We want a mobile sorting robot for parcel depots: two arms on a lift column, on a driving base, with a five-finger hand on one arm and a gripper on the other. The depot operator runs the machines itself and mends them itself, so one of its fitters must be able to change a failed joint drive on site, with hand tools, within an hour. We'll build about 100 a year.

Each arm is rated for 5 kg at its tool flange, tool included. Day to day the gripper takes parcels up to 2 kg and 50 mm thick, and the hand takes loose goods up to 500 g. They lie anywhere from 500 mm to 1.8 m above the floor and up to 250 mm ahead of the base's front edge. A full change of height should take 7 seconds at most. The arm must be able to move its elbow clear of a rack upright while the tool stays put, and I don't want cables outside the arms to snag. With its arms lowered the robot goes through a door 900 mm wide and 2.1 m high. The dock lift takes 150 kg. Someone leaning on a shoulder with 150 N must not tip it. It runs from a 48 V battery for 3 hours at 300 W average. The screen and stop button stay in reach of a standing person wherever the arms are. The stop is category 1 to IEC 60204-1, and the arms must not drop when power goes. Our tools bolt on with six M4 on a 49 mm circle and a 31.5 mm register; the wrist camera has two M3 holes 45 mm apart.

We're a small robot builder with a general machine shop. Two fitters build each machine at the bench, and we have nobody to develop a driving base.

# The design

## Reaching from 500 mm to 1.8 m

The driving base is bought: 780 × 620 mm, with hub motors, battery and lidar. Its front edge lies 435 mm ahead of the shoulders, so the grip must reach 435 + 250 = 685 mm forward at every height.

| Choice | Taken | Rejected | Why it loses |
|---|---|---|---|
| Height | shoulders lift 900 mm | fixed shoulder at 1.15 m | 650 mm up or down needs √(685² + 650²) = 944 mm to the grip, against 775 |
| What rides | shoulders only | whole chest | the stop button, at 1.30 m, would sink to 0.4 m |
| Arm axes | seven | six | with the tool held still, a six-axis elbow cannot swing |
| Lift drive | toothed belt | ball screw | needs its own motor and brake, one more spare |
| Joint drive | cartridge in a bored link | motor and gear built into each link | a repair means stripping the arm |

The arm is 256 + 210 + 144 = 610 mm from shoulder to flange, and the jaws grip 165 mm further out. The shoulders travel from 600 to 1500 mm above the floor.

## Three drive sizes for fifteen joints

The load case is a level arm with 5 kg at the flange. Arm masses are estimates.

| Joints | Load, N m | Rated / peak, N m | Motor × ratio |
|---|---|---|---|
| J1, J2 | 49 N × 0.61 m + arm 14 = 44 | 60 / 110 | 0.8 × 100 = 80 |
| J3, J4 | 49 × 0.354 + 4 = 21 | 30 / 56 | 0.5 × 80 = 40 |
| J5, J6 | 49 × 0.144 + 1 = 8 | 10 / 23 | 0.18 × 80 = 14 |

J7 turns about the load's own line and takes the smallest size too. The surplus of motor over rating covers gear losses. Strain wave gears give these ratios in one stage and leave the middle hollow. A sealed crossed roller bearing carries each output.

The brakes close when power drops. In the two larger sizes a pin stops a star on the rotor, and the star, faced with friction washers, slips so that the stop does not shock the gear. At the lowest friction it still holds 0.12 × 370 N × 2 × 0.0082 m = 0.73 N m, or 73 N m at J2. The wrist brakes hold 0.3 × 80 = 24 N m.

Each cartridge slides into a bore and is held by radial M3 screws, which on the arms lie under a peel-off rubber band. A key pin sets its angle and depth. At the bend joints two dowels drive the next link: at J2's peak each takes 110 / 0.054 = 2.0 kN, which is 102 MPa on the casting's 4 mm web.

## Lifting both shoulders

Arms, carriage, tools and payloads come to about 32 kg, or 310 N. The belt pulley has 30 teeth at 10 mm pitch, so its radius is 47.7 mm and the lift needs 15 N m. The largest joint cartridge gives 60, and its 30 rpm gives 150 mm/s. It is far stronger than the lift needs, but it adds no new spare.

A milled beam crosses the column on two size 20 rails and four carriages, and leaves through a slot on each side. With both arms forward, about 88 N m acts on carriages 100 mm apart: 440 N each, against a rating of 17.8 kN. The spine is an aluminium extrusion with both rail seats milled in one set-up.

## Two tools

The gripper's actuator pushes 375 N on 16 mm levers. Each crank gets 3 N m, and its 44 mm length gives 68 N at the jaw. Two faces at friction 0.3 then hold 41 N; a 2 kg parcel weighs 20 N.

Six small linear actuators drive the hand through slotted levers. Crossed couplers bend the outer joints along with the first, so they need no actuators, but the tip then moves 150 mm per radian of a finger and 171 mm per radian of the thumb. That leaves 0.9 / 0.150 = 6.0 N at a straight finger's tip and 1.8 / 0.171 = 10.5 N at the thumb's. The thumb's actuator is geared slower for this: rated at 1.35 N m it would give 7.9 N, just short of what a 500 g pinch needs at friction 0.3.

## Materials and processes at 100 a year

| Pieces | Material | Process | What it asks of the shape |
|---|---|---|---|
| Six link types | A356 | sand cast, bored | 4 mm walls, one core, bore stock |
| Drive housings, arm bases | 6061 | turned | centring seats cut in one chucking |
| Output flanges | 7075 | turned | threads and dowels in 9.5 mm |
| Beam, gripper halves, finger joints | 6061 | milled | few set-ups |
| Frame plates | 6061, the foot plate S235 steel | laser cut, jig drilled | flat outlines |
| Column and box covers | 5052 | laser cut, bent | 2 mm sheet; 2 mm bends, 16 mm at the column's front corners |
| Chest, hood, pods | ABS | moulded | 1° draft, 3 mm walls |
| Cups, guards, palm shells | PA12 | powder printed | no tooling |
| Slotted thumb and finger levers | 420 stainless | milled, hardened | slots 2.1 mm wide |

Reducers, motors, bearings, rails, belt, cameras, computer and converters are bought; the drive, controller and hand boards are our own.

## Cables without loops outside

24 V and CAN run from drive board to drive board through an 8 mm tube in each joint. Grommets and ties fix the bundle on both sides, so that a free length takes the twist. A drag chain feeds the carriage; its cables then lie in grooves of the beam, clear of the belt.

The stop button opens both channels of a safety relay. The wheels brake at once and the computer halts the arms. After 0.5 s two contactors in series cut the drives, and the brakes close.

## Building and mending

The column goes on the base first, then rails, beam, lift drive, belt and top plate. Control box and covers follow. The chest is built aside and hung on. Arms are added from shoulder to wrist, then the tools; the control box's lid closes last.

To change J2's drive, the fitter raises and supports the arm and pries off the cap. J2's lead plugs in behind J3's drive, so he first draws that drive, with the arm beyond it, out of the upper arm (one band, twelve screws), unplugs the lead, takes off its plug housing and cuts its tie. Six screws then free the upper arm. Last he peels J2's band, undoes ten radial screws, draws the cartridge out and unplugs it.

## Check against the brief

| Target | Verdict |
|---|---|
| 5 kg at flange | met by rated torque on every axis, as long as the load's centre lies no more than 40 mm beyond the flange: (10 − 1) / 49 − 0.144 m |
| 2 kg, 50 mm parcel in jaws | met with its centre between the pads: jaws open 65 mm, about 8 N m at J6, rated 10; held by an edge, J6's spare 2 N m let its centre lie 2 / 20 = 0.1 m further out; how long the parcels are has to be asked of the buyer, and the pads' hold tested |
| 500 g in hand | to be tested: at rated force and friction 0.3 a pinch between the thumb and two fingers holds 10.5 × 2 × 0.3 = 6.3 N against 4.9; with 7.9 N at the thumb it would hold only 4.7 |
| 250 mm ahead, 0.5 to 1.8 m | met at the bottom with 333 mm; at the top only with the gripper tilted up, 279 mm against 230 held level |
| Height change in 7 s | 900 / 150 = 6 s plus ramps; to be tested |
| Elbow free, no outside cables | the elbow swings round the line from shoulder to wrist, but 250 mm ahead and 1.8 m up that line is 748 − 309 = 439 mm of 466, which leaves a radius of 78 mm; whether this clears an upright has to be worked out from the buyer's racks. Cables: met, but missed with a wrist camera: the arm carries only 24 V and CAN, so the camera's cable would run outside; it must send by radio, fed from the tool's 24 V. The branch for it and its way out of the gripper have to be worked out, and its delay tested |
| Door 900 × 2100 | met: 803 mm wide with tools turned inward, 1.87 m high |
| 150 kg | to be weighed: specified at 130 kg; an estimate by pieces gives 141, which leaves 9 for the changes still to come |
| 150 N lean | to be tilt-tested: on a raised pod's top edge, 1.5 + 0.14 m up, it makes 246 N m, against 344 from the weight less 48 for a loaded arm on that side, which leaves 296. The steel foot plate serves as ballast: a narrower one in aluminium and a 20 Ah battery would weigh 15 kg less and take away 15 × 9.81 × 0.27 = 40 N m, and 257 / 246 is too thin a margin on estimated masses |
| 3 h at 300 W | to be tested: it takes 900 Wh, and the 30 Ah battery aged to 80% still gives 0.8 × 1440 = 1152; one of 20 Ah would have only 6% spare when new, and miss with 768 when aged |
| Screen and stop in reach | missed: they stay at 1.74 and 1.30 m, but an arm held across the chest can bar the way. The controller keeps the arms clear of it, but it can fail, so a second stop button must go on the column's back; its place clear of the lift and its wiring in series with the first have to be worked out, and its reach tested. The screen can be barred too: where a second one fits is still to be found |
| Stop category 1 | the circuit leaves arms and lift 0.5 s of power to stop in; that they stand by then from full speed, loaded, isn't shown and has to be worked out, then proved on each machine. Whether the chassis brakes its wheels before it cuts their power has to be asked of its maker |
| Arms hold without power | met from rest: the brakes hold 73 N m against 44 at J2, 39 against 21 at J4, 24 against 8 at J6 and 73 against 15 at the lift; J1 to J4 sag by less than 1° each before the pin meets an arm of the star. In motion it isn't shown: whether the pin catches the star at 3000 rpm, and how far the clutch then slips, must be calculated and tested |
| Tool and camera interfaces | camera met, with two 3.4 mm holes 45 mm apart; tools missed: the six M4 on 49 mm and the 31.5 mm register are there, but the cable's tie post stands 9.5 + 43 − 34 = 18.5 mm out of the flange, so a tool without a hollow there won't seat. The post must end below the flange, and the cable's twist be worked out anew |
| Drive change in an hour | to be tested |

Weak spots I name:

- 5 kg held level in the jaws asks 17 N m of J6. That is within its peak but not its rating.
- The gripper's ball screw does not lock, so its grip can slacken after a power cut: a sure hold on the parcel is missed. Its motor needs a brake that closes without power, which costs length; where the gripper finds that length has to be worked out, as the tool's bus comes in right behind the motor.
- The gap between pods and chest closes to under 3 mm. It is an unguarded shear point, and fingers can enter the column's side slots, so people must keep clear while the lift runs. Safety beside the running lift is missed: bands travelling with the beam must close the slots, and pressure-sensitive edges on the pods must stop the lift in time. The bands' way round the column's ends and the edges' line to the lift have to be worked out, and both tested.
- Only the belt holds the carriage; if it breaks, the carriage falls, so safety against a fall is missed. A pawl on the carriage must then spring into a row of holes down the spine; what releases it, and the blow that it and the spine must take, have to be worked out, and the whole drop-tested.
- An arm hanging straight with its hand is 877 mm long and would hit the base or the floor at the lowest shoulder height, so the controller raises it first. Should that fail, the lift's force limit must stop the blow; at what force is to be worked out.

The model that follows doesn't yet have the wrist camera's supply, the second stop button and screen, the shorter tie post, the gripper's brake, the bands in the slots, the edges on the pods or the carriage's pawl. I hold its release until all of them are in.

design.py (build123d, millimetres) builds the pieces and their assembly, and ends with product, the parts list, where each made piece names the folder of its shop programs. Its other words: bodies: what moves as one, the first standing still; joins: how the copies of a body hold; joints: a tree, each at 0 in the pose drawn; loops: pins that close a linkage; couples: gears, screws, belts and cables; rolls: how it runs on the floor; order: each copy with the way it comes from, and how far; show: about six seconds of the product at work; along: threaded on before the wire is fixed; yearly: how many are made in a year; spec: the ratings, loads, sizes and flows of such a product; drives: what moves each axis; tools: tool points with their payload; harnesses: wires and cables with their ends, holds and runs, cut to length. Part 1 of 6:

FILE: design.py
"""Dual-arm logistics robot: two seven-axis arms ride a lift column under a fixed chest, on a bought chassis."""
import functools
import math
from collections import defaultdict, namedtuple
from dataclasses import dataclass

from build123d import *


X, Y, Z = Vector(1, 0, 0), Vector(0, 1, 0), Vector(0, 0, 1)
SIDES = (1, -1)
PITCH = {2: 0.4, 2.5: 0.45, 3: 0.5, 4: 0.7, 5: 0.8, 6: 1, 8: 1.25, 12: 1.75}  # ISO 261, coarse
CLEAR = {2: 2.4, 2.5: 2.9, 3: 3.4, 4: 4.5, 5: 5.5, 6: 6.6, 8: 9}  # ISO 273, medium
CAP_HEAD = {2: 3.8, 2.5: 4.5, 3: 5.5, 4: 7, 5: 8.5, 6: 10, 8: 13}  # ISO 4762
SUNK_HEAD = 2.24  # ISO 10642, in diameters
TORX_HEAD, TORX_HEAD_H, TORX_SINK = 5.5, 1.65, 6.3  # ISO 14581 M3, and its countersink to ISO 15065
WASHER = {3: (7, 0.6), 4: (9, 0.8)}  # ISO 10644: diameter, thickness
SLIP, TIGHT, LEAD_IN, REAM_ROOM = 0.04, 0.02, 0.4, 0.8
BOARD_T = 1.6


# ---------------------------------------------------------------- sizes: joint modules
@dataclass(frozen=True)
class Module:
    """One size of joint cartridge. Its z runs toward the output, from the output bearing's front face."""
    d: int
    frame: int  # strain wave size
    ratio: int
    rated: int
    peak: int
    speed: int
    bearing_w: float
    race_d: float
    cup: float
    spline_w: float
    boss_d: float
    pilot: float  # of the spigots that centre output bearing, circular spline and motor on each other
    screws: int  # on each circle
    tie: tuple  # thread, length, circle
    hub: tuple  # thread, length, circle; class 12.9, their friction carries the peak torque
    ear: int  # thread of the link's screws
    dowel: tuple  # diameter, length, circle; two clock the link, and carry the peak torque without its screws
    stator_d: float
    gap_d: float
    stack: float
    end_turn: float
    motor_nm: float
    amps: float  # in each phase at the rated torque; so wound, the motor induces 19 V at 3000 rpm
    lead_gauge: int
    bus_pins: int  # Molex Nano-Fit, 6 A a contact
    tap_fuse: float  # on its board, for thinner wires that go on from it
    brake_room: float
    clutch: tuple  # disc spring: thickness, free and fitted height, force
    mouth: float  # of the barrel at a bend joint, from the arm's middle plane
    dome: float  # the barrel's closed end, on the other side of that plane
    crown: float  # top of the cap

    r = property(lambda m: m.d / 2)
    skin = property(lambda m: m.r + LINK_WALL)
    teeth_r = property(lambda m: m.frame * 2.54 / 2)
    spline_z = property(lambda m: -m.bearing_w - m.cup)
    motor_z = property(lambda m: m.spline_z - m.spline_w)
    clamp_z = property(lambda m: m.motor_z - SPIGOT_L)
    nose_z = property(lambda m: m.motor_z + SEAL_W)
    wall_z = property(lambda m: m.motor_z - BALL_W)
    stack_z = property(lambda m: m.wall_z - GAP - m.end_turn)
    winding_z = property(lambda m: m.stack_z - m.stack - m.end_turn)
    cover_z = property(lambda m: m.winding_z - m.brake_room)
    floor_z = property(lambda m: m.cover_z - COVER_T)
    web = property(lambda m: COVER_T if m.pin_brake else BRAKE_WEB)
    board_z = property(lambda m: m.floor_z - ENCODER_ROOM)
    hub_r = property(lambda m: m.gap_d / 2 - 4.5)
    lead_r = property(lambda m: m.stator_d / 2 - 2.45)
    rear_r = property(lambda m: m.r - 2.8)
    cap_r = property(lambda m: m.r - 4)
    ear_r = property(lambda m: m.r - 10)
    pin_brake = property(lambda m: m.d > 50)
    radial_angles = property(lambda m: [(k + 0.5) * 180 / m.screws for k in range(2 * m.screws)])
    key_angle = property(lambda m: 270 + 180 / m.screws)


LARGE = Module(d=70, frame=20, ratio=100, rated=60, peak=110, speed=180, bearing_w=12, race_d=46, cup=12, spline_w=7.5, boss_d=37, pilot=56,
               screws=6, tie=(3, 30, 63), hub=(5, 20, 28), ear=4, dowel=(5, 10, 54), stator_d=58, gap_d=42, stack=14, end_turn=3, motor_nm=0.8, amps=11, lead_gauge=18,
               bus_pins=10, tap_fuse=0, brake_room=4.5, clutch=(0.6, 1.35, 0.9, 370), mouth=15, dome=72, crown=44)
MEDIUM = Module(d=60, frame=17, ratio=80, rated=30, peak=56, speed=225, bearing_w=10, race_d=39, cup=11, spline_w=6.5, boss_d=31, pilot=48,
                screws=6, tie=(2.5, 30, 54.2), hub=(4, 20, 23), ear=3, dowel=(4, 10, 44), stator_d=50, gap_d=36, stack=12, end_turn=2.5, motor_nm=0.5, amps=7, lead_gauge=20,
                bus_pins=10, tap_fuse=10, brake_room=4.5, clutch=(0.5, 1.25, 0.8, 245), mouth=15, dome=65, crown=41)
SMALL = Module(d=50, frame=14, ratio=80, rated=10, peak=23, speed=225, bearing_w=9, race_d=31, cup=8, spline_w=5, boss_d=28, pilot=39,
               screws=4, tie=(2.5, 25, 44.2), hub=(4, 20, 21), ear=3, dowel=(4, 10, 36), stator_d=40, gap_d=28, stack=7, end_turn=1.5, motor_nm=0.18, amps=2.5, lead_gauge=22,
               bus_pins=6, tap_fuse=2.5, brake_room=6, clutch=(), mouth=12, dome=57, crown=37)
GAP = 0.5  # between what turns and what stands
FLANGE_T, SPIGOT_L, SPIGOT_PLAY, STACK_DOWEL = 9.5, 2, 0.02, (3, 18)
KEY_PIN, KEY_AT, KEY_PROUD = (3, 6), 3, 1.5
KEYWAY = (KEY_PIN[0] + SLIP, KEY_AT + KEY_PIN[0] / 2)  # width, depth
BOSS_T, TIE_GRIP, HUB_GRIP = 6, 5.5, 5.7
BALL_BORE, BALL_D, BALL_W, BALL_FIT, BALL_SEAT = 15, 21, 4, 0.008, 21.02  # bearing 6702, seats k5 and G7
WAVE_WASHER, WAVE_FITTED = (20.7, 18.2, 0.2), 1  # 1.9 free
SEAL_D, SEAL_W, SEAL_LIP, NOSE_D = 19, 2, 14.7, 24
SHAFT_BORE, CAM_BORE, CAM_HUB, COLLAR_D, BRAKE_SEAT_D = 12, 14, 1.5, 17, 16
PILOT_D, TUBE_D, TUBE_BORE, TUBE_SEAT, TUBE_JOURNAL_L, WIRE_BUSH_D = 14, 11, 8, 4, 11, 10
BUSH_BORE, BUSH_L, BUSH_AT, BUSH_PLAY = 10, 6, 5.5, 0.04  # ISO 3547
COVER_T, COVER_PILOT, COVER_RIM, COVER_BORE, ENCODER_ROOM = 6, 1, 4.9, 18, 4.5
OUTPUT_RING_D, OUTPUT_RING_AT, RING_T, RING_LIP, RING_SHEET = 21, 1.4, 1.5, 0.4, 0.6  # the rings' faces lie so far from the board
MOTOR_RING, MOTOR_RING_AT, SHAFT_END = (26, 30), 2.3, OUTPUT_RING_AT + RING_T + GAP
STAR_R, STAR_ROOT, STAR_T, STAR_ARMS, STAR_ARM_W = 20, 17, 1.2, 6, 4
CIRCLIP_T, CIRCLIP_GROOVE, CIRCLIP_EDGE = 1, (15.2, 1.1), 1.2  # DIN 471
CLUTCH_SPRING, CLUTCH_WASHER, CLUTCH_WASHER_T = (25, 16.3), (16.1, 32), 0.5
STAR_Z = CIRCLIP_EDGE + CIRCLIP_T + CLUTCH_WASHER_T  # over the end cover
CLUTCH_SPRING_Z = STAR_Z + STAR_T + CLUTCH_WASHER_T
SOLENOID_AT, SOLENOID_D, SOLENOID_L, SOLENOID_NECK, SOLENOID_THREAD = (-19, 0), 10, 10, (7, 3), 6
BRAKE_PIN_D, BRAKE_STROKE, PLUNGER = 3, 2, (6, 3)
DISC_BRAKE, BRAKE_DISC, BRAKE_FLATS, BRAKE_WEB = (38, 24, 10), (31, 7.7, 8.9), 17, 1.5  # outside, bore, length; the disc's size, from, to
DISC_BRAKE_CIRCLE, DISC_BRAKE_LEADS = 33, (-17.5, 0)
LEAD_PITCH, LEAD_SLOT, LEAD_SLEEVE_L, REAR_ANGLE = 2.6, 3.6, 5, 75
BOARD_BORE, BOARD_NOTCH, BUS_GROMMET, BUS_GROMMET_BORES = 7, 12, (9, 0.9), {"Arm bus grommet": 4.5, "Wrist bus grommet": 2.8, "Tool bus grommet": 2.3}
BUS, PIGTAIL_Y, PIGTAIL_PITCH = ("+24V", "GND", "CANH", "CANL", *("+24V", "GND") * 3), 13.75, 2.5
SOCKET_PITCH, SOCKET_PEGS = 2.5, (1.7, 3.7)  # Molex Nano-Fit: its pegs' holes, and how far they lie ahead of its middle

# ---------------------------------------------------------------- sizes: arms
SHOULDER_X, SHOULDER_Z = 362, 1480
BASE_TO_SHOULDER, UPPER_ARM, FOREARM, WRIST_TO_FLANGE = 240.5, 256, 210, 144
SEAM_1, SEAM_3, SEAM_5, SEAM_7 = -103, 150, 128, 110  # of the roll joints, from the nearest bend joint inboard (J1: from J2)
ARM_MODULES = (LARGE, LARGE, MEDIUM, MEDIUM, SMALL, SMALL, SMALL)
ARM_RANGES = (178, 130, 178, 135, 178, 128, 360)
POSE = {"left": (14, -96.5, 7.5, 1.5, -99.5, -92, 7), "right": (-35, 74, 48, -63.5, -60.5, 23, -54)}
LINK_WALL, BORE_STOCK = 4, 1.5
BAND_AT, BAND_W, BAND_T, BAND_WRAP = 6.5, 7, 0.5, 359.5
RADIAL_SCREW = (3, 8)  # Torx; the friction of ten carries 145 N m in size 70
EAR_WEB, CAP_RISE, CAP_SPIGOT, CAP_WALL, WIRE_SLOT, SWING_GAP = 4, 3, 4.5, 3, 10, 1.5
CAP_PLAY, CAP_CORD, CAP_GROOVE, CAP_GROOVE_AT = 0.1, 1.5, (1.2, 2), 2.2  # the O-ring is squeezed by a fifth
PRY_NOTCH = (6, 1)  # under each cap's rim, toward the neck
TIE_LUG_T, TIE_BRIDGE, TIE_LUG_SCREWS = 1.5, (7, 5, 3.7), {3: 5, 4: 8}  # the bridge's place, length and height
TIE_POST_H, TIE_POST_W, TIE_POST_Y, TOOL_BUNDLE = 40, 6, (4.5, 7.5), 2.7  # the tie's height over J7's flange
DOME_ROUND = 14
# Sections along a link: z, half width, y from, y to, fullness (2 is an ellipse).
# The necks are waisted, so that the raw cast skins stay apart when a bend joint is folded to the end of its range.
SHOULDER_ROWS = ((-103, 39, -39, 39, 2), (-86, 39, -39, 39, 2), (-78, 36, -41, 36, 2), (-68, 31, -46, 22, 2), (-58, 29, -53, 4, 2.2),
                 (-46, 28, -61, -2, 2.4), (-30, 31, -68, 0, 2.6), (-14, 35, -71, 2, 2.8), (0, 36, -70, 2, 2.8))
ELBOW_ROWS = ((-106, 34, -34, 34, 2), (-91, 34, -34, 34, 2), (-82, 33, -35, 31, 2), (-69, 27, -39, 15, 2), (-56, 24, -46, 0, 2.2),
              (-42, 25, -54, -5, 2.4), (-27, 27, -61, -1, 2.6), (-12, 30, -64, 2, 2.8), (0, 31, -63, 2, 2.8))
WRIST_ROWS = ((-82, 29, -29, 29, 2), (-68, 29, -29, 29, 2), (-62, 26, -31, 26, 2), (-54, 21, -36, 13, 2), (-46, 20, -42, 2, 2.2),
              (-36, 21, -49, -2, 2.4), (-24, 23, -54, -1, 2.6), (-10, 26, -56, 0, 2.8), (0, 26, -55, 0, 2.8))
UPPER_ARM_ROWS = ((0, 34, 14, 39, 3), (18, 33, 7, 39, 3), (34, 30, 5, 38, 2.6), (48, 29, 1, 37, 2.3), (62, 30, -11, 35, 2.1),
                  (75, 33, -29, 34, 2), (84, 34, -34, 34, 2), (110, 34, -34, 34, 2), (150, 34, -34, 34, 2))
FOREARM_ROWS = ((0, 29, 14, 35, 3), (16, 28, 7, 35, 3), (30, 26, 5, 34, 2.6), (41, 25, 0, 32, 2.3), (53, 26, -11, 30, 2.1),
                (64, 28, -25, 29, 2), (72, 29, -29, 29, 2), (96, 29, -29, 29, 2), (128, 29, -29, 29, 2))
HAND_TUBE_ROWS = ((0, 25, 11, 32, 3), (14, 25, 5, 32, 3), (26, 24, 4, 32, 2.6), (36, 25, 0, 31, 2.3), (44, 27, -12, 30, 2.1),
                  (52, 29, -26, 29, 2), (58, 29, -29, 29, 2), (82, 29, -29, 29, 2), (110, 29, -29, 29, 2))
BASE_D, BASE_FOOT, BASE_CONE, BASE_ROOM_D, BASE_CIRCLE = 107, 30, 46, 86, 96  # inside the pod
BASE_L = BASE_TO_SHOULDER + SEAM_1
BASE_LEDGE, CONTROLLER_D, CONTROLLER_CIRCLE = 28, 84, 77
CONTROLLER_SOCKETS = {"J1": (22, 6.5), "J2": (0, 17), "J3": (-17, 7), "J4": (-28, 7)}
HEAD_L, HEAD_FACE, TOOL_CIRCLE, TOOL_REGISTER = WRIST_TO_FLANGE - SEAM_7, 11, 49, 31.5
TEACH_D, TEACH_Z, TEACH_ANGLES = 12, -17, (60, 180)

# ---------------------------------------------------------------- sizes: chest, hood and pods
SHELL_WALL, DRAFT, SEAM_SLOPE = 3, math.tan(math.radians(1)), math.tan(math.radians(3))
CHEST_FRONT, CHEST_EDGE, CHEST_BACK = -165, -135, -113
CHEST_FLAT, CHEST_HALF, CHEST_CROWN = 122, 143, 2.5
CHEST_BOTTOM, CHEST_CHIN, CHEST_CORNER, CHEST_SPLIT, CHEST_LAP = 1208, 10, 48, 1616, 2.5  # chest and hood are two mouldings, with a seam
BROW_Z, HOOD_TOP, HOOD_TOP_BACK, HOOD_BACK, CHEEK_Z, CHEEK_Y, HOOD_SLOPE = 1669, 1808, 10, 55, 1671, -66, 45
FLUTE_Z, FLUTE_R, FLUTE_DEPTH = (1300, 1597), 18, 2.8
PANEL_W, PANEL_TOP, PANEL_R, PANEL_T, PANEL_LEDGE = 156, 1610, 22, 3, 5
WINDOW, WINDOWS = (136, 36), ((1575, 20), (1503, -20))  # height, and tilt downward
DEPTH_CAMERA, DEPTH_CAMERA_HOLES, DEPTH_CAMERA_SET, POCKET_WALL = (124, 29, 26), 95, 8, 2.5
RECESS_D, BUTTON_HOLE, START_Z, STOP_Z, START_DEPTH, STOP_DEPTH = 54, 22.3, 1372, 1303, 16, 8  # IEC 60947-5-1 hole
START_FLOOR, STOP_FLOOR, STOP_LEG_D, STOP_LEG_CIRCLE = 2, 4, 7, 46
EYE_Z, EYE_D = 1628, 11
VENT, VENT_RIBS = (112, 20, 9), 7
SCREEN, SCREEN_AT, SCREEN_BOX = (232, 146, 4), 105, (120, 60, 11)  # its middle lies so far up the slope from the brow
TOP_CAMERA, TOP_CAMERA_AT, TOP_CAMERA_TILT, TOP_CAMERA_HOLES = (64, 18, 32), (0, -106, 1831), 35, 26
BRACKET_W, BRACKET_FOOT, BRACKET_SCREWS = 44, (-40, 4), ((14, -12), (-14, -12))
BOSS_IN, BOSS_D, BOSS_RIB = 8.5, 9, (2, 3, 10)  # from a shell's inside to its screw; the locating rib's width, height and end
CHEST_SCREWS = [(s * (CHEST_HALF - SHELL_WALL - BOSS_IN + (CHEST_BACK - CHEST_EDGE) * DRAFT), z) for s in SIDES for z in (1310, 1435, 1595)]
CHEST_PLATE_T, CHEST_PLATE_SCREWS = 3, [(s * 55, z) for s in SIDES for z in (1290, 1540)]
POD_PRISM, POD_DEPTH, POD, POD_CORNER, POD_FACE, POD_FACE_CORNER = 33, 60, 280, 58, 176, 25
POD_HOLE, POD_LIP, POD_COLLAR, POD_SEAM, POD_PLATE_T, POD_POST = 128, 150, 25, 0.5, 5, 25
POD_SCREWS = [(a * u, b * v) for a in SIDES for b in SIDES for u, v in ((40, 127), (122, 64))]  # up, across
POD_POSTS = [(a * 60, b * 45) for a in SIDES for b in SIDES]

# ---------------------------------------------------------------- sizes: column
DECK_Z, FOOT_T = 250, 10
FOOT_Z, COLUMN_TOP, TOP_PLATE_T = DECK_Z + FOOT_T, 1680, 10
HOOD_SCREWS = [(s * (CHEST_HALF - SHELL_WALL - BOSS_IN - (COLUMN_TOP + TOP_PLATE_T - CHEST_SPLIT) * DRAFT), -18) for s in SIDES]
HOOD_BOSSES = [Pos(x, y, COLUMN_TOP + TOP_PLATE_T) * Rot(0, 0, 180 * (x < 0)) for x, y in HOOD_SCREWS]
COLUMN_HALF, COLUMN_FLAT, COLUMN_FRONT, COLUMN_EDGE, COLUMN_BACK = 112, 89, -110, -82, 40
SLOT_Y, SLOT_RETURN, SHEET_T, SHEET_R, COLUMN_CORNER = (-35, 0), 14, 2, 2, 16
LENS_W, LENS_Z, LENS_T, LENS_BEVEL = 30, (480, 1099), 3, (14, 1.2)  # the bevel's width and depth
SPINE_HALF, SPINE_Y, SPINE_WALL, SPINE_PAD, SPINE_CELL = 80, (-102, -58), 4, 11, 42
SPINE_SCREWS = [(s * 70, y) for s in SIDES for y in (SPINE_Y[0] + SPINE_PAD / 2, SPINE_Y[1] - SPINE_PAD / 2)]
COVER_SCREWS = [(s * 55, z) for s in SIDES for z in (330, 1650)]
REAR_SCREWS = [(s * 50, z) for s in SIDES for z in (402, COLUMN_TOP + TOP_PLATE_T / 2)]
REAR_NOTCH = (98, 390)
LIFT_RANGE = (-905, 20)  # to the buffers; the lower end switch stops the drive 25 mm sooner, which leaves room for fingers
RAIL_X, RAIL_Z, RAIL_L, RAIL_W, RAIL_H, RAIL_PITCH, RAIL_SINK = 55, 480, 1120, 20, 17.5, 60, 8.5  # profile rail size 20
RAIL_SHOULDER, BLOCK_SHOULDER = (4, 3), (5, 5)  # milled reference edges: width, height
BLOCK_W, BLOCK_L, BLOCK_H, BLOCK_HOLES, BLOCK_Z = 44, 77.5, 30, (32, 36), 50
BEAM_Y, BEAM_T, BEAM_H, SHOULDER_PLATE_T, SHOULDER_PLATE_W = SPINE_Y[1] + BLOCK_H, 15, 180, 8, 124
BEAM_HALF, BEAM_BACK, BEAM_SCREWS = SHOULDER_X - BASE_TO_SHOULDER - SHOULDER_PLATE_T, BEAM_Y + BEAM_T, (-80, -62, 62, 80)
GUSSET_X, GUSSET_T, GUSSET_TOP, GUSSET_HEEL, GUSSET_SCREWS, GUSSET_FEET = 70, 12, 473, 398, (300, 380), (-35, 5)
DRIVE_Z, DRIVE_PLATE_Y, DRIVE_PLATE_T, DRIVE_PLATE_TOP = 330, 28, 10, 440
SLEEVE_L, SLEEVE_FLANGE, SLEEVE_CIRCLE = 62, (106, 7), 93
BELT_Y, BELT_W, BELT_T, BELT_PITCH, PULLEY_TEETH, PULLEY_W, IDLER_Z = 5, 16, 2, 10, 30, 22, 1660  # AT10
BELT_TOOTH = (7.4, 2.5)  # AT10: width at the root, height
PULLEY_R = PULLEY_TEETH * BELT_PITCH / (2 * math.pi)
LIFT_MOUTH = BELT_Y + PULLEY_W / 2 + FLANGE_T
BUFFER_D, BUFFER_H, END_SWITCH, END_SWITCH_Z = 15, 10, (30, 29, 12), (511, 1589)
IDLER_BLOCK, IDLER_BLOCK_Z, IDLER_EAR, IDLER_LOCK_Z = (132, 44, 67), 1602, 10, 1650
IDLER_SLIDE = 20  # half of it down to fit the belt over the flanges, half up to tension it
GUARD_HALF, GUARD_R, GUARD_Y, GUARD_WALL, GUARD_BELT_WAY = 64, 56, (-11, 16), 2.5, (42.5, 51.5)
FINGER_ROOM = 25  # ISO 13854
GUARD_Z = (IDLER_BLOCK_Z - BUFFER_H + FINGER_ROOM, IDLER_BLOCK_Z + IDLER_BLOCK[2])
CLAMP_Z, CLAMP_L, CLAMP_T, CLAMP_DEEP = -45, 84, (14, 6), 36
CHAIN_X, CHAIN_Y, CHAIN_BUNDLE, CHAIN_FIXED_Z, CHAIN_MOVING_Z = (-87, 23), 27, 10.8, 1100, 62
CHAIN, CHAIN_WALL, CHAIN_POST, CHAIN_POST_X = (17, 17), 2, (20, 10), 4.5
CHAIN_CLAMP_X, CHAIN_CLAMP_T, CHAIN_CLAMP_H, CHAIN_CLAMP_BORE, CHAIN_CLAMP_SCREWS = (-9.5, 30), 9.5, 12, 13.2, (12, 23)  # x counts from the cables
LINER_T, LINER_WRAP = 1.5, 176  # the bundle squeezes the clamp's rubber by a fifth
BEAM_WAYS = {"left": (-80, 12, 8, 7.5), "right": (-74, -10, 9.5, 9)}  # grooves out to the beam's ends: from x, z, width, depth
SADDLES = {"beam0": (-48, "left"), "beam1": (48, "left"), "left": (100, "left"), "right": (-100, "right")}
SADDLE, SADDLE_TONGUE, SADDLE_SCREWS = (14, 27, 3), (7, 1), 18
CLIP, CLIP_BORE = (16, 10, 4.3), 7  # foot, length, height of the bore

# ---------------------------------------------------------------- sizes: chassis and control box
CHASSIS, CHASSIS_Y, CHASSIS_CORNER, CHASSIS_FLOOR = (620, 780), -45, 70, 40
WHEEL_D, WHEEL_W, TRACK, CASTOR_D, CASTOR_TRAIL, CASTOR_TOP = 170, 45, 550, 60, 18, 85
CASTORS = [(a * 245, CHASSIS_Y + b * 325) for a in SIDES for b in SIDES]
BATTERY, LIDAR_AT, LIDAR_SLOT = (360, 260, 150), (0, CHASSIS_Y - CHASSIS[1] / 2 + 50, 165), 40
FOOT_HALF, FOOT_Y = 210, (-135, 325)
FOOT_SCREWS = [(s * x, y) for s in SIDES for x, y in ((176, -110), (176, 10), (176, 295))]
DECK_SOCKETS = (-95, 100)
BOX_HALF, BOX_Y, BOX_H, BOX_FLANGE = 141, (43, 318), 146, 18
BOX_SCREWS = [(s * (BOX_HALF + 11), y) for s in SIDES for y in (70, 280)]
BOX_END_SCREWS, BOX_END_IN = 118, 13
FAN, FAN_HOLES, FAN_AT = (80, 15), 71.5, (0, 90)
UNITS = {  # middle x, y and size on the foot plate
    "Drive converter": ((-97, 210), (76, 140, 55)), "Logic converter": ((-30, 145), (44, 44, 25)), "Safety relay": ((-40, 240), (28, 80, 70)),
    "Contactor": ((0, 267), (40, 40, 60)), "Fuse block": ((20, 145), (40, 44, 32)), "Computer": ((80, 232), (110, 110, 72)),
    "Shunt regulator": ((112, 146), (44, 36, 40)), "Ethernet switch": ((95, 96), (80, 40, 26))}
UNIT_SPOTS = {name: [at] for name, (at, _) in UNITS.items()}
UNIT_SPOTS["Contactor"].append((0, 205))
UNIT_LUG = (10, 3)
SOCKETS = {"XT60": (15.5, 8.2, 8), "XT30": (10.2, 5.2, 6), "RJ45": (11.9, 6.9, 13), "USB-A": (12.5, 5.1, 12), "USB-C": (8.4, 2.6, 6.5)}  # IEC 60603-7, USB 3.2
TERMINAL_PITCH = 6
PORTS = {  # on a unit's top: the socket or the number of terminals, x, y
    "Chassis": {"drive": ("XT60", -22, 0), "logic": ("XT30", 0, 0), "net": ("RJ45", 22, 0), "stop": (4, 0, -17)},
    "Drive converter": {"in": (2, -20, -58), "out": (1, 22, 62), "return": (1, 10, 52)},
    "Logic converter": {"in": (2, -11, -15), "relay": (2, -11, 5), "fan": (2, -11, 15), "switch": (2, 11, -15), "hub": (2, 11, -5), "light": (2, 11, 5), "computer": (2, 11, 15)},
    "Safety relay": {"in": (2, 0, -32), "stop": (4, 0, -15), "reset": (2, -6, -3), "coil 1": (2, 6, 13), "coil 2": (2, 6, -5), "feedback": (2, 6, 4),
                     "wheels": (4, 0, 23), "state": (2, 0, 33)},
    "Contactor": {"in": (1, 10, 14), "coil": (2, -10, 6), "mirror": (2, -10, -6), "out": (1, 10, -14)},
    "Fuse block": {"in": (1, 3, 15), "return": (1, -9, 15), "lift": (6, 0, -15), "left": (2, 10, -2), "right": (2, -10, -2), "shunt": (2, 12, 7)},
    "Shunt regulator": {"in": (2, -10, 8)},
    "Computer": {"in": (2, -40, -45), "state": (2, -40, 45), "net": ("RJ45", 40, -45), "hub": ("USB-A", 0, -45)},
    "Ethernet switch": {"in": (2, -28, 13), "chassis": ("RJ45", -27, -5), "right": ("RJ45", -9, -5), "left": ("RJ45", 9, -5), "computer": ("RJ45", 27, -5)}}
HUB_PORTS, DEPTH_CAMERA_PORT = (17, 6, -6, -17), 25
CHEST_UNITS = {"USB hub": ((0, 1435), (126, 50, 27)), "Voice module": ((0, 1262), (76, 26, 22))}

# ---------------------------------------------------------------- sizes: hand. z from the flange, x out of the palm, y toward the thumb
ADAPTER_L, ADAPTER_D, ADAPTER_BORE, LUG_L, LUG_T, LUG_Y = 20, 62, 18, 11, 8, 14
PALM_ROWS = ((20, 34, -31, 27, 2.4), (30, 42, -35, 27, 3), (45, 47, -37, 27, 3.6), (80, 48, -36, 27, 4), (120, 47, -31, 27, 4), (135, 46, -23, 27, 4.5), (146, 45, -17, 27, 5))
PALM_WALL, PALM_PLATE_X, PALM_PLATE_T, PALM_PLATE_HALF, PALM_SCREW_Z = 2, -5, 5, 38, (50, 120)
HAND_BOARD, HAND_BOARD_Z, HAND_BOARD_HOLES, HAND_BOARD_LIFT = (64, 44), 76, (57, 37), 3
HAND_BUS_SOCKET, HAND_SOCKETS = (0, -12), [(-18, 18), (-6, 18), (6, 18), (18, 18), (-18, -18), (18, -18)]
FINGER_X, FINGER_Z, FINGER_Y = 15, 161, (30, 10, -10, -30)
FINGER_POSE, FINGER_RANGE = (0, 0, 1, 10), 80
FINGER_W, KNUCKLE_R, KNUCKLE_L, PAD_W = 17, 8.5, 24, 19
PROXIMAL, PAD_Z, DISTAL_HEAD, DISTAL_SHANK, TIP_Z = 46, (12, 35), 12, (8, 42), (29, 60)
TIP_FLAT, TIP_PAD_T = 7, 1.5
LINK_R, LINK_T, FORK_Y, SIDE_Y = 4.5, 4, (-2.1, 4.2), 3.1  # rods and couplers lie beside the links
COUPLER_T, COUPLER_PIN, PIN_D, PIN_PLAY, GLUE_GAP = 2, (5, -3.5), 2, 0.05, 0.15
LEVER_OFFSET, FINGER_LEVER, THUMB_LEVER = 9, -130, 172  # the rod's line from the knuckle pin, and the levers' angles
SERVO_D, SERVO_NECK, SERVO_THREAD, SERVO_NOSE, SERVO_BLADE = 12, (10, 12), 6, 5, (4, 2, 6)
FINGER_SERVO, THUMB_SERVO = (42, 24, 16), (34, 17, 7)  # case length, reach at mid stroke, stroke
THUMB_AT, THUMB_SWING, THUMB_SWING_RANGE, SWING_OFFSET, SWING_LEVER_T, SWING_LEVER_ROOT = (13, 25, 84), -17, (-52, 13), 11, 6.2, 4.3
SWING_CHEEK, SWING_ROOF, SWING_RELIEF = 2, (9, 3.5), (5, 6)  # the roof's height over the heel and its thickness; the relief's width and depth
THUMB_LINKS, THUMB_TIP, THUMB_POSE, THUMB_RANGE = (38, 31), (10, 38), 17, (-12, 28)

# ---------------------------------------------------------------- sizes: gripper. z from the flange, the jaws open along y
GRIPPER_T, GRIPPER_FLANGE, GRIPPER_BOSS = 30, (57, 6), 40
GRIPPER_OUTLINE = ((21, 20), (21, 68, 30), (30, 85, 20), (44, 93, 3), (44, 112, 3), (16, 123, 30))
GRIPPER_PIVOTS, GRIPPER_LINK, GRIPPER_SHUT, GRIPPER_OPEN = ((26, 92), (36, 100)), 44, -28, 16
GRIPPER_LINK_T, GRIPPER_LINK_R, GRIPPER_PIN, CROSSHEAD_Y = 8, 3.4, 3, 10
GRIPPER_BORE, GRIPPER_LUG_W = 25, 7
GRIPPER_LUG_Y = (GRIPPER_BORE / 2, GRIPPER_BORE / 2 + GRIPPER_LUG_W)
GRIPPER_SCREWS = ((sum(GRIPPER_LUG_Y) / 2, 26), (20.5, 77))
JAW_T, JAW_OUTLINE = 14, ((1.6, 126), (10, 126), (20, 135, 3), (20, 144, 3), (8, 153, 5), (8, 179, 3), (1.6, 179))
JAW_PAD = (1.5, 28)
GRIPPER_CASE, GRIPPER_MOTOR, GRIPPER_MOTOR_Z = (26, 32, 42), (24, 16), 22.5  # the actuator's case, and the round motor behind it
GRIPPER_CASE_Z = GRIPPER_MOTOR_Z + GRIPPER_MOTOR[1]
GRIPPER_SOCKET, GRIPPER_SOCKET_R, GRIPPER_SOCKET_ANGLE = (5.8, 12.4, 6), 7, 135  # JST XH 4 header on the motor's back, across from the tie post
T_BAR, T_STEM, T_THICK, T_REACH, T_Z, T_FOOT, T_HOLES, T_SCREWS = (92, 25), 38, 4, 113, 21, 21, 45, (14, 34)


# ---------------------------------------------------------------- features that many pieces share
Drilling = namedtuple("Drilling", "kind at along d depth head sink")
ON_FLOOR = (Align.CENTER, Align.CENTER, Align.MIN)
ZX = Plane(origin=(0, 0, 0), x_dir=X, z_dir=-Y)  # a sketch's x and y are the piece's x and z


def drillings(kind, spots, along, d, depth, head=0, sink=0):
    """Like holes. kind: plain, ream, ream blind, ream stepped (drilled deeper), tap (blind), tap through, sunk (countersunk) or bored (counterbored)."""
    return [Drilling(kind, Vector(spot), Vector(along), d, depth, head, sink) for spot in spots]


def sunk(spots, along, thread, depth):
    return drillings("sunk", spots, along, CLEAR[thread], depth, SUNK_HEAD * thread)


def bored(spots, along, thread, depth, sink):
    return drillings("bored", spots, along, CLEAR[thread], depth, math.ceil(CAP_HEAD[thread] + 0.4), sink)


def moved(table, place):
    return [h._replace(at=point(place, h.at), along=heading(place, h.along)) for h in table]


def drill(table):
    """Cuts a table of holes in the piece that is being built."""
    cutters = []
    for h in table:
        mouth, lead = Plane(h.at, z_dir=h.along), Plane(h.at - h.along * 0.3, z_dir=h.along)
        cutter = Solid.make_cylinder(h.d / 2, h.depth + 0.3, lead)
        if h.kind == "tap":
            cutter += Solid.make_cylinder((h.d - PITCH[h.d]) / 2, h.depth + 2 * PITCH[h.d], mouth)
        if h.kind == "ream stepped":
            cutter += Solid.make_cylinder(h.d / 2 - 0.1, h.depth + REAM_ROOM, mouth)
        if h.kind == "sunk":
            cutter += Solid.make_cone(h.head / 2 + 0.3, 0, h.head / 2 + 0.3, lead)
        if h.kind == "bored":
            cutter += Solid.make_cylinder(h.head / 2, h.sink + 0.3, lead)
        cutters.append(cutter)
    add(cutters, mode=Mode.SUBTRACT)


def point(place, *at):
    return (place * Pos(Vector(*at))).position


def heading(place, way):
    return point(place, way) - place.position


def polar(r, angle, z=0):
    return Vector(r * math.cos(math.radians(angle)), r * math.sin(math.radians(angle)), z)


def circle_of(r, count, z, start=0):
    return [polar(r, start + 360 * k / count, z) for k in range(count)]


def outline(points, plane=Plane.XY):
    """A closed sketch through corners (u, v) or (u, v, radius)."""
    with BuildSketch(mode=Mode.PRIVATE) as sketch:
        with BuildLine():
            Polyline(*[p[:2] for p in points], close=True)
        make_face()
        for u, v, radius in (p for p in points if len(p) > 2):
            fillet(sketch.vertices().sort_by_distance((u, v, 0))[0], radius)
    return plane * sketch.face()


def half_section(*points):
    """A turned piece's outline, as (radius, z)."""
    return outline(points, ZX)


def both_sides(points):
    return [*points, *[(-p[0], *p[1:]) for p in reversed(points)]]


def rounded(u0, u1, v0, v1, radius, plane=Plane.XY):
    return outline([(u0, v0, radius), (u1, v0, radius), (u1, v1, radius), (u0, v1, radius)], plane)


def block(xs, ys, zs, mode=Mode.ADD):
    low = Vector(min(xs), min(ys), min(zs))
    add(Solid.make_box(*(Vector(max(xs), max(ys), max(zs)) - low), Plane(low)), mode=mode)


def peg(at, along, d, length, mode=Mode.ADD):
    add(Solid.make_cylinder(d / 2, length, Plane(Vector(at), z_dir=along)), mode=mode)


def ring_section(bore, d, z0, z1):
    return half_section((bore / 2, z0), (d / 2, z0), (d / 2, z1), (bore / 2, z1))


def make_ring(bore, d, z0, z1):
    with BuildPart() as ring:
        revolve(ring_section(bore, d, z0, z1), Axis.Z)
    return ring.part


def eased(rows, step=5):
    """Rows at even steps along z, on curves that pass through the given ones and never overshoot them."""
    rates = [[(v - u) / (b[0] - a[0]) for u, v in zip(a, b)] for a, b in zip(rows, rows[1:])]
    slopes = [rates[0], *([2 * p * q / (p + q) if p * q > 0 else 0 for p, q in zip(a, b)] for a, b in zip(rates, rates[1:])), rates[-1]]
    count, out = round((rows[-1][0] - rows[0][0]) / step), []
    for i in range(count + 1):
        z = rows[0][0] + (rows[-1][0] - rows[0][0]) * i / count
        k = max(j for j in range(len(rows) - 1) if rows[j][0] <= z + 1e-9)
        h = rows[k + 1][0] - rows[k][0]
        t = (z - rows[k][0]) / h
        out.append([(1 + 2 * t) * (1 - t) ** 2 * a + t * (1 - t) ** 2 * h * p + t * t * (3 - 2 * t) * b + t * t * (t - 1) * h * q
                    for a, b, p, q in zip(rows[k], rows[k + 1], slopes[k], slopes[k + 1])])
    return out


def inside(rows, wall):
    """The rows of the room that lies one wall within these."""
    out = []
    for k, (z, half, y0, y1, n) in enumerate(rows):
        a, b = rows[max(k - 1, 0)], rows[min(k + 1, len(rows) - 1)]
        across, low, high = (wall * math.hypot(1, (b[i] - a[i]) / (b[0] - a[0])) for i in (1, 2, 3))
        out.append((z, half - across, y0 + low, y1 - high, n))
    return out


def flowing(rows, plane=Plane.XY):
    """A smooth solid through rows of rounded sections."""
    wires = []
    for z, half, y0, y1, n in eased(rows):
        spots = []
        for way in circle_of(1, 32, 0, 90):
            reach = (abs(way.X) ** n + abs(way.Y) ** n) ** (-1 / n)
            spots.append(Vector(half * reach * way.X, (y0 + y1) / 2 + (y1 - y0) / 2 * reach * way.Y, z))
        wires.append(plane * Wire([Edge.make_spline(spots, periodic=True, parameters=list(range(33)))]))
    return Solid.make_loft(wires)


def ruled(*sections):
    return Solid.make_loft([face.outer_wire() for face in sections], ruled=True)


def bend_radii(corners, radius):
    return [c[2] if len(c) > 2 else radius for c in corners]


def sheet_section(corners, t, radius, plane=Plane.XY):
    """The section of a bent sheet whose one face runs through the corners; the metal lies to the left of it. A corner may have an inside radius of its own."""
    path, radii = [Vector(*c[:2]) for c in corners], bend_radii(corners, radius)
    normals = [Z.cross((b - a).normalized()) for a, b in zip(path, path[1:])]
    face, back = [], []
    for k, (p, radius) in enumerate(zip(path, radii)):
        a, b = normals[max(k - 1, 0)], normals[min(k, len(normals) - 1)]
        q, turn = p + (a + b) * (t / (1 + a.dot(b))), a.cross(b).Z
        face.append((p.X, p.Y, radius + t * (turn > 0)) if abs(turn) > 1e-6 else (p.X, p.Y))
        back.append((q.X, q.Y, radius + t * (turn < 0)) if abs(turn) > 1e-6 else (q.X, q.Y))
    return outline(face + back[::-1], plane)


# ---------------------------------------------------------------- standard parts
def hex_socket(d, top):
    add(Solid.extrude(outline([tuple(p)[:2] for p in circle_of(0.42 * d, 6, 0)], Plane.XY.offset(top)), -Z * 0.42 * d), mode=Mode.SUBTRACT)


def make_cap_screw(d, length):
    """ISO 4762."""
    with BuildPart() as screw:
        revolve(half_section((0, -length), (d / 2, -length), (d / 2, 0), (CAP_HEAD[d] / 2, 0), (CAP_HEAD[d] / 2, d), (0, d)), Axis.Z)
        hex_socket(d, d)
    return screw.part


def make_sunk_screw(d, length):
    """ISO 10642."""
    with BuildPart() as screw:
        revolve(half_section((0, -length), (d / 2, -length), (d / 2, (1 - SUNK_HEAD) * d / 2), (SUNK_HEAD * d / 2, 0), (0, 0)), Axis.Z)
        hex_socket(d, 0)
    return screw.part


def make_torx_screw(d, length):
    """ISO 14581; its six lobes are drawn as a hexagon"""
    with BuildPart() as screw:
        revolve(half_section((0, -length), (d / 2, -length), (d / 2, -TORX_HEAD_H), (TORX_HEAD / 2, (TORX_HEAD - TORX_SINK) / 2), (TORX_HEAD / 2, 0), (0, 0)), Axis.Z)
        hex_socket(d, 0)
    return screw.part


def make_button_screw(d, length):
    """ISO 7380."""
    with BuildPart() as screw:
        revolve(half_section((0, -length), (d / 2, -length), (d / 2, 0), (0.95 * d, 0), (0.87 * d, 0.22 * d), (0.5 * d, 0.55 * d), (0, 0.55 * d)), Axis.Z)
        hex_socket(d, 0.55 * d)
    return screw.part


def make_pin(d, length):
    """Hardened and ground over size; pressed into a hole reamed H7."""
    with BuildPart() as pin:
        Cylinder((d + TIGHT) / 2, length, align=ON_FLOOR)
    return pin.part


def make_sems_screw(d, length):
    """A cap screw with a captive washer, ISO 10644; the washer presses on the casting with 90 MPa."""
    (outside, t), head = WASHER[d], CAP_HEAD[d] / 2
    with BuildPart() as screw:
        revolve(half_section((0, t - length), (d / 2, t - length), (d / 2, 0), (outside / 2, 0), (outside / 2, t), (head, t), (head, t + d), (0, t + d)), Axis.Z)
        hex_socket(d, t + d)
    return screw.part


def make_clinch_stud():
    with BuildPart() as stud:
        Cylinder(2, 12, align=ON_FLOOR)
    return stud.part


def make_lock_nut():
    """ISO 10511 M4."""
    with BuildPart() as nut:
        with BuildSketch():
            RegularPolygon(3.5, 6, major_radius=False)
        extrude(amount=3.2)
        Cylinder(3.3, 5, align=ON_FLOOR)
        Hole(2)
    return nut.part


def make_circlip():
    """DIN 471, sprung into its groove."""
    r = CIRCLIP_GROOVE[0] / 2
    with BuildPart() as clip:
        with BuildSketch():
            with Locations((0, 0.45)):
                Circle(r + 1.75)
            with Locations((0, -r - 0.5)):
                RectangleRounded(10.1, 6, 1.5)
            Circle(r, mode=Mode.SUBTRACT)
            with Locations((0, -r - 1.6)):
                Rectangle(3.3, 6, mode=Mode.SUBTRACT)
                with GridLocations(6.6, 0, 2, 1):
                    Circle(0.85, mode=Mode.SUBTRACT)
        extrude(amount=CIRCLIP_T)
    return clip.part


def make_disc_spring(m):
    """Its rim bears on the rotor shaft's shoulder and turns with it. Its inner edge is drawn into the friction washer, on which it presses."""
    (d, bore), (t, _, fitted, _), edge = CLUTCH_SPRING, m.clutch, -0.2
    with BuildPart() as spring:
        revolve(half_section((bore / 2, edge), (bore / 2 + GAP, edge), (d / 2, fitted - t), (d / 2, fitted), (d / 2 - GAP, fitted), (bore / 2, edge + t)), Axis.Z)
    return spring.part


def make_wave_washer():
    """Three waves, drawn a little into the seat and the bearing ring on which they press."""
    d, bore, t = WAVE_WASHER
    middle = (WAVE_FITTED - t) / 2
    with BuildPart() as washer:
        rims = [Edge.make_spline([polar(size / 2, a, middle + (middle + 0.1) * math.cos(math.radians(3 * a))) for a in range(0, 360, 15)], periodic=True) for size in (bore, d)]
        add(Solid.extrude(Face.make_surface_from_curves(*rims), Z * t))
    return washer.part


def make_pod_post():
    with BuildPart() as post:
        with BuildSketch():
            RegularPolygon(4, 6, major_radius=False)
        extrude(amount=POD_POST)
        peg((0, 0, 0), -Z, 5, SHOULDER_PLATE_T - 1)
        peg((0, 0, POD_POST), -Z, 5, 10, Mode.SUBTRACT)
    return post.part


def race_ring(edge_r, race_r, track, width, outer):
    """A bearing's ring from z = 0 down; the rolling row is drawn as a ridge on the inner one."""
    r, c = race_r + (0.1 if outer else -0.1), -width / 2
    with BuildPart() as ring:
        revolve(half_section((edge_r, 0), (r, 0), (r, c + track), (race_r + track + 0.03 * outer, c), (r, c - track), (r, -width), (edge_r, -width)), Axis.Z)
    return ring.part


def make_ball_outer_ring():
    return race_ring(BALL_D / 2, (BALL_D + BALL_BORE) / 4, 0.8, BALL_W, True)


def make_ball_inner_ring():
    return race_ring(BALL_BORE / 2, (BALL_D + BALL_BORE) / 4, 0.8, BALL_W, False)


# ---------------------------------------------------------------- joint module; each piece is drawn in the module's frame
def tie_spots(m, z):
    return circle_of(m.tie[2] / 2, m.screws, z, 90)


def hub_spots(m, z):
    return circle_of(m.hub[2] / 2, m.screws, z, 90)


def ear_spots(m, z):
    return circle_of(m.ear_r, m.screws, z, 90 + 180 / m.screws)


def dowel_spots(m, z):
    return circle_of(m.dowel[2] / 2, 2, z, 90 - 360 / m.screws)


def dowel_slots(m, z):
    """The ends of the slots in what a flange drives. They are radial, so that the dowels only turn what the flange's rim centres."""
    return [[spot + (spot - Z * z).normalized() * s * 0.15 for s in SIDES] for spot in dowel_spots(m, z)]


def rear_spots(m, z):
    return circle_of(m.rear_r, 3, z, REAR_ANGLE)


def lead_spots(m, z):
    return [Vector(k * LEAD_PITCH, -m.lead_r, z) for k in (-1, 0, 1)]


def radial_taps(m, z):
    return [h for a in m.radial_angles for h in drillings("tap", [polar(m.r - SLIP / 2, a, z)], polar(-1, a), RADIAL_SCREW[0], 5)]


def key_pin_hole(m, z):
    return drillings("ream blind", [polar(m.r - SLIP / 2, m.key_angle, z)], polar(-1, m.key_angle), KEY_PIN[0], KEY_PIN[1] - KEY_PROUD)


def rim_holes(m, side):
    """In the rim of the output flange (1) or of the bearing's outer ring (-1)."""
    return radial_taps(m, side * BAND_AT) + key_pin_hole(m, side * KEY_AT)


def stack_dowel(m):
    """The lower end of the dowel through bearing ring, gear housing and circular spline."""
    return polar(m.tie[2] / 2, m.key_angle - 180, m.spline_z + (m.cup - STACK_DOWEL[1]) / 2)


def cut_dowel_slot(m):
    """Radial, so that the dowel only clocks what the spigot centres."""
    ends = [stack_dowel(m) + polar(s * 0.1, m.key_angle, -GAP) for s in SIDES]
    cut_slot(ends, STACK_DOWEL[0] + SLIP, STACK_DOWEL[1] + 2 * GAP, Z)


def spigot_section(m, z):
    return ring_section(2 * m.teeth_r + 1.4, m.pilot - SPIGOT_PLAY, z, z + SPIGOT_L)


def tie_holes(m):
    return bored(tie_spots(m, 0), -Z, m.tie[0], m.bearing_w, TIE_GRIP - m.clamp_z - m.tie[1])


def hub_holes(m):
    return bored(hub_spots(m, FLANGE_T), -Z, m.hub[0], FLANGE_T, FLANGE_T + m.bearing_w + HUB_GRIP - m.hub[1])


def dowel_holes(m):
    return drillings("ream stepped", dowel_spots(m, FLANGE_T), -Z, m.dowel[0], m.dowel[1] - EAR_WEB)


def output_flange_holes(m):
    return hub_holes(m) + drillings("tap through", ear_spots(m, FLANGE_T), -Z, m.ear, FLANGE_T) + dowel_holes(m)


def make_output_flange(m):
    rim, land, seat = m.r - SLIP / 2, m.race_d / 2 - 1, PILOT_D / 2
    with BuildPart() as flange:
        revolve(half_section((WIRE_BUSH_D / 2 + LEAD_IN, FLANGE_T), (rim - LEAD_IN, FLANGE_T), (rim, FLANGE_T - LEAD_IN), (rim, GAP), (land + GAP, GAP), (land, 0),
                             (seat + LEAD_IN, 0), (seat, LEAD_IN), (seat, TUBE_SEAT), (WIRE_BUSH_D / 2, TUBE_SEAT), (WIRE_BUSH_D / 2, FLANGE_T - LEAD_IN)), Axis.Z)
        drill(output_flange_holes(m) + rim_holes(m, 1))
    return flange.part


def cable_tube_seats(m):
    """The ground head and journal: diameter, from, to."""
    end = m.board_z + OUTPUT_RING_AT + RING_LIP
    return [(PILOT_D - SPIGOT_PLAY, -m.bearing_w - TUBE_SEAT, TUBE_SEAT), (BUSH_BORE - SPIGOT_PLAY, end, end + TUBE_JOURNAL_L)]

def make_cable_tube(m):
    """Its head centres flange and flexspline on the output bearing; its far end runs in a bush in the rotor shaft."""
    (head, neck, top), (journal, end, step) = cable_tube_seats(m)
    with BuildPart() as tube:
        revolve(half_section((TUBE_BORE / 2, top), (head / 2, top), (head / 2, neck), (TUBE_D / 2, neck - 1.5), (TUBE_D / 2, step + GAP), (journal / 2, step),
                             (journal / 2, end), (TUBE_BORE / 2, end)), Axis.Z)
    return tube.part


def make_tube_bush():
    """It also keeps the gear's grease from the encoders."""
    return make_ring(BUSH_BORE + BUSH_PLAY, SHAFT_BORE + TIGHT, 0, BUSH_L)


def make_wire_bush():
    """The bus bends over it where it leaves the output flange."""
    return make_ring(TUBE_BORE, WIRE_BUSH_D + 2 * TIGHT, 0, BUSH_L)


def make_output_outer_ring(m):
    with BuildPart() as ring:
        add(race_ring(m.r - SLIP / 4, m.race_d / 2, m.bearing_w / 4, m.bearing_w, True))
        revolve(spigot_section(m, -m.bearing_w - SPIGOT_L), Axis.Z)
        drill(tie_holes(m) + rim_holes(m, -1))
        cut_dowel_slot(m)
    return ring.part


def make_output_inner_ring(m):
    with BuildPart() as ring:
        add(race_ring(PILOT_D / 2, m.race_d / 2, m.bearing_w / 4, m.bearing_w, False))
        drill(drillings("plain", hub_spots(m, 0), -Z, CLEAR[m.hub[0]], m.bearing_w))
    return ring.part


def flexspline_holes(m):
    return drillings("tap through", hub_spots(m, -m.bearing_w), -Z, m.hub[0], BOSS_T)


def make_flexspline(m):
    """The fine teeth of both splines are drawn as smooth faces"""
    top, r, boss = -m.bearing_w, m.teeth_r - 0.05, m.boss_d / 2
    with BuildPart() as cup:
        revolve(half_section((PILOT_D / 2, top), (boss, top), (boss, top - GAP), (r, top - GAP), (r, m.motor_z), (r - 0.6, m.motor_z), (r - 0.6, top - GAP - 0.6),
                             (boss, top - GAP - 0.6), (boss, top - BOSS_T), (PILOT_D / 2, top - BOSS_T)), Axis.Z)
        drill(flexspline_holes(m))
    return cup.part


def make_circular_spline(m):
    """Its spigot enters the gear housing, and its skirt takes the motor housing's."""
    with BuildPart() as ring:
        revolve(ring_section(2 * m.teeth_r + 0.1, m.d - SLIP, m.motor_z, m.spline_z), Axis.Z)
        revolve(ring_section(m.pilot, m.d - SLIP, m.clamp_z, m.motor_z), Axis.Z)
        revolve(spigot_section(m, m.spline_z), Axis.Z)
        drill(drillings("plain", tie_spots(m, m.spline_z), -Z, CLEAR[m.tie[0]], m.spline_w + SPIGOT_L))
        cut_dowel_slot(m)
    return ring.part


def make_wave_generator(m):
    r, top, hub, hollow = m.teeth_r - 0.7, m.spline_z - 0.3, m.spline_z + CAM_HUB, NOSE_D / 2 + GAP
    with BuildPart() as cam:
        revolve(half_section((CAM_BORE / 2, hub), (hollow, hub), (hollow, top), (r - 3, top), (r - 3, top - 1.5), (r - 1, top - 1.5), (r - 1, top), (r, top), (r, m.motor_z),
                             (hollow, m.motor_z), (hollow, m.nose_z + GAP), (CAM_BORE / 2, m.nose_z + GAP)), Axis.Z)
    return cam.part


def gear_housing_holes(m):
    dowel = stack_dowel(m)
    return (drillings("plain", tie_spots(m, -m.bearing_w), -Z, CLEAR[m.tie[0]], m.cup)
            + drillings("ream", [(dowel.X, dowel.Y, -m.bearing_w)], -Z, STACK_DOWEL[0], m.cup))


def make_gear_housing(m):
    with BuildPart() as housing:
        revolve(ring_section(m.pilot, m.d - SLIP, m.spline_z, -m.bearing_w), Axis.Z)
        chamfer(housing.edges().filter_by(GeomType.CIRCLE), LEAD_IN)
        drill(gear_housing_holes(m))
    return housing.part


def motor_housing_holes(m):
    return drillings("tap", tie_spots(m, m.clamp_z), -Z, m.tie[0], TIE_GRIP + 0.8) + drillings("tap", rear_spots(m, m.cover_z - COVER_PILOT), Z, 2, 6.6)


def motor_spigot(m):
    """What is turned away round the spigot: radius, from, radius, to."""
    return (m.pilot - SPIGOT_PLAY) / 2, m.clamp_z, m.r - SLIP / 2, m.nose_z + 1


def make_motor_housing(m):
    (spigot, _, rim, _), body, stator, end = motor_spigot(m), m.r - GAP, (m.stator_d + SLIP) / 2, m.cover_z - COVER_PILOT
    with BuildPart() as housing:
        revolve(half_section((spigot, m.motor_z - GAP), (spigot, m.clamp_z), (rim, m.clamp_z), (rim, m.clamp_z - 8), (body, m.clamp_z - 9), (body, end), (stator + LEAD_IN, end),
                             (stator, end + LEAD_IN), (stator, m.stack_z), (m.stator_d / 2 - 1, m.stack_z), (m.stator_d / 2 - 1, m.wall_z), (BALL_D / 2 + LEAD_IN, m.wall_z),
                             (BALL_SEAT / 2, m.wall_z + LEAD_IN), (BALL_SEAT / 2, m.motor_z), (SEAL_D / 2, m.motor_z), (SEAL_D / 2, m.nose_z), (NOSE_D / 2, m.nose_z),
                             (NOSE_D / 2, m.motor_z - GAP)), Axis.Z)
        drill(motor_housing_holes(m))
    return housing.part


def make_shaft_seal():
    with BuildPart() as seal:
        revolve(half_section((SEAL_D / 2, 0), (SEAL_D / 2, -SEAL_W), (SEAL_D / 2 - 0.4, -SEAL_W), (SEAL_LIP / 2, -0.6), (SEAL_LIP / 2, -0.2), (SEAL_D / 2 - 0.6, -0.8),
                             (SEAL_D / 2 - 0.6, 0)), Axis.Z)
    return seal.part


def make_stator(m):
    inner, outer = m.gap_d / 2 + (2 if m.pin_brake else 0.8), m.stator_d / 2 - 1.3
    with BuildPart() as stator:
        revolve(ring_section(2 * inner, 2 * outer, m.winding_z, m.stack_z + m.end_turn), Axis.Z)
        with Locations((0, 0, m.winding_z)), PolarLocations(m.lead_r, 12, 15):
            Box(m.stator_d / 3, 0.6, 2 * m.stack, align=ON_FLOOR, mode=Mode.SUBTRACT)
        revolve(ring_section(m.gap_d, m.stator_d, m.stack_z - m.stack, m.stack_z), Axis.Z)
    return stator.part


def make_rotor(m):
    with BuildPart() as rotor:
        revolve(ring_section(2 * m.hub_r, m.gap_d - 0.8, m.stack_z - m.stack, m.stack_z), Axis.Z)
        with Locations((0, 0, m.stack_z)), PolarLocations(m.gap_d / 2, 10, 18):
            Box(4, 0.6, 2 * m.stack, mode=Mode.SUBTRACT)
    return rotor.part


def rotor_shaft_seats(m):
    """The ground seats of wave generator and bearings: diameter, from, to."""
    return [(CAM_BORE + TIGHT, m.nose_z + GAP, m.spline_z + CAM_HUB - 0.3), (BALL_BORE + BALL_FIT, m.wall_z, m.nose_z), (BALL_BORE + BALL_FIT, m.board_z + SHAFT_END + 0.3, m.cover_z)]


def circlip_grooves(m):
    """Radius of the floor, from, to."""
    start = m.cover_z + CIRCLIP_EDGE
    return [(CIRCLIP_GROOVE[0] / 2, start, start + CIRCLIP_GROOVE[1])] * m.pin_brake


def make_rotor_shaft(m):
    cam, journal, collar, hub, seat = (CAM_BORE + TIGHT) / 2, (BALL_BORE + BALL_FIT) / 2, COLLAR_D / 2, m.hub_r - SLIP / 2, (BRAKE_SEAT_D - SLIP) / 2
    top, end, shoulder = m.spline_z + CAM_HUB, m.board_z + SHAFT_END, m.cover_z
    rear = m.cover_z + (CLUTCH_SPRING_Z + m.clutch[2] if m.pin_brake else 1.5)
    with BuildPart() as shaft:
        revolve(half_section((SHAFT_BORE / 2, top), (cam - 0.3, top), (cam, top - 0.3), (cam, m.nose_z + GAP), (journal, m.nose_z), (journal, m.wall_z), (collar, m.wall_z),
                             (collar, m.stack_z + 1), (hub + 1, m.stack_z + 1), (hub + 1, m.stack_z), (hub, m.stack_z), (hub, rear + LEAD_IN), (hub - LEAD_IN, rear), (seat, rear),
                             (seat, shoulder + 0.1), (seat - 0.1, shoulder), (journal, shoulder), (journal, end + 0.3), (journal - 0.3, end), (SHAFT_BORE / 2, end)), Axis.Z)
        for r, z0, z1 in circlip_grooves(m):
            revolve(ring_section(2 * r, COLLAR_D, z0, z1), Axis.Z, mode=Mode.SUBTRACT)
        for s in SIDES * (not m.pin_brake):  # flats that drive the brake disc
            block((-m.r, m.r), (s * (BRAKE_FLATS - SLIP) / 2, s * m.r), (m.cover_z, m.winding_z), Mode.SUBTRACT)
    return shaft.part


def brake_star_bore():
    return drillings("ream", [(0, 0, STAR_T)], -Z, BRAKE_SEAT_D, STAR_T)


def make_brake_star():
    """Faced with two friction washers and clamped between disc spring and circlip, so that it slips when the pin stops it from speed."""
    with BuildPart() as star:
        with BuildSketch():
            Circle(STAR_ROOT)
            with PolarLocations(STAR_R - STAR_ARM_W, STAR_ARMS, 30):
                RectangleRounded(2 * STAR_ARM_W, STAR_ARM_W, 1)
        extrude(amount=STAR_T)
        drill(brake_star_bore())
    return star.part


def make_brake_solenoid():
    (neck, neck_l), (plunger, plunger_l) = SOLENOID_NECK, PLUNGER
    with BuildPart() as solenoid:
        peg((0, 0, -SOLENOID_L), Z, SOLENOID_D, SOLENOID_L - neck_l)
        peg((0, 0, 0), -Z, neck, neck_l)
        peg((0, 0, 0), Z, SOLENOID_THREAD, COVER_T)
        peg((0, 0, 1 - SOLENOID_L), Z, plunger + SLIP, plunger_l + BRAKE_STROKE, Mode.SUBTRACT)
        peg((0, 0, 1 - SOLENOID_L), Z, BRAKE_PIN_D + SLIP, SOLENOID_L + COVER_T, Mode.SUBTRACT)
    return solenoid.part


def make_brake_pin():
    """Drawn with power on; the solenoid's spring drives it between the star's arms when the power drops."""
    with BuildPart() as pin:
        peg((0, 0, 1 - SOLENOID_L), Z, *PLUNGER)
        peg((0, 0, 1 - SOLENOID_L), Z, BRAKE_PIN_D, SOLENOID_L - 1 + COVER_T + STAR_Z - GAP)
    return pin.part


def brake_coil_taps():
    return drillings("tap", circle_of(DISC_BRAKE_CIRCLE / 2, 3, 0, 105), Z, 2, 5)


def make_brake_coil():
    """Magnet, springs, armature and counter plate, with the air gap set by their maker and a notch for the motor's leads."""
    (d, bore, length), (disc, z0, z1) = DISC_BRAKE, BRAKE_DISC
    with BuildPart() as brake:
        revolve(ring_section(bore, d, 0, length), Axis.Z)
        revolve(ring_section(bore, disc + 0.4, z0 - 0.1, z1 + 0.1), Axis.Z, mode=Mode.SUBTRACT)
        block((-LEAD_PITCH - 1.4, LEAD_PITCH + 1.4), (-d, 1.1 - SMALL.lead_r), (0, length), Mode.SUBTRACT)
        drill(brake_coil_taps())
    return brake.part
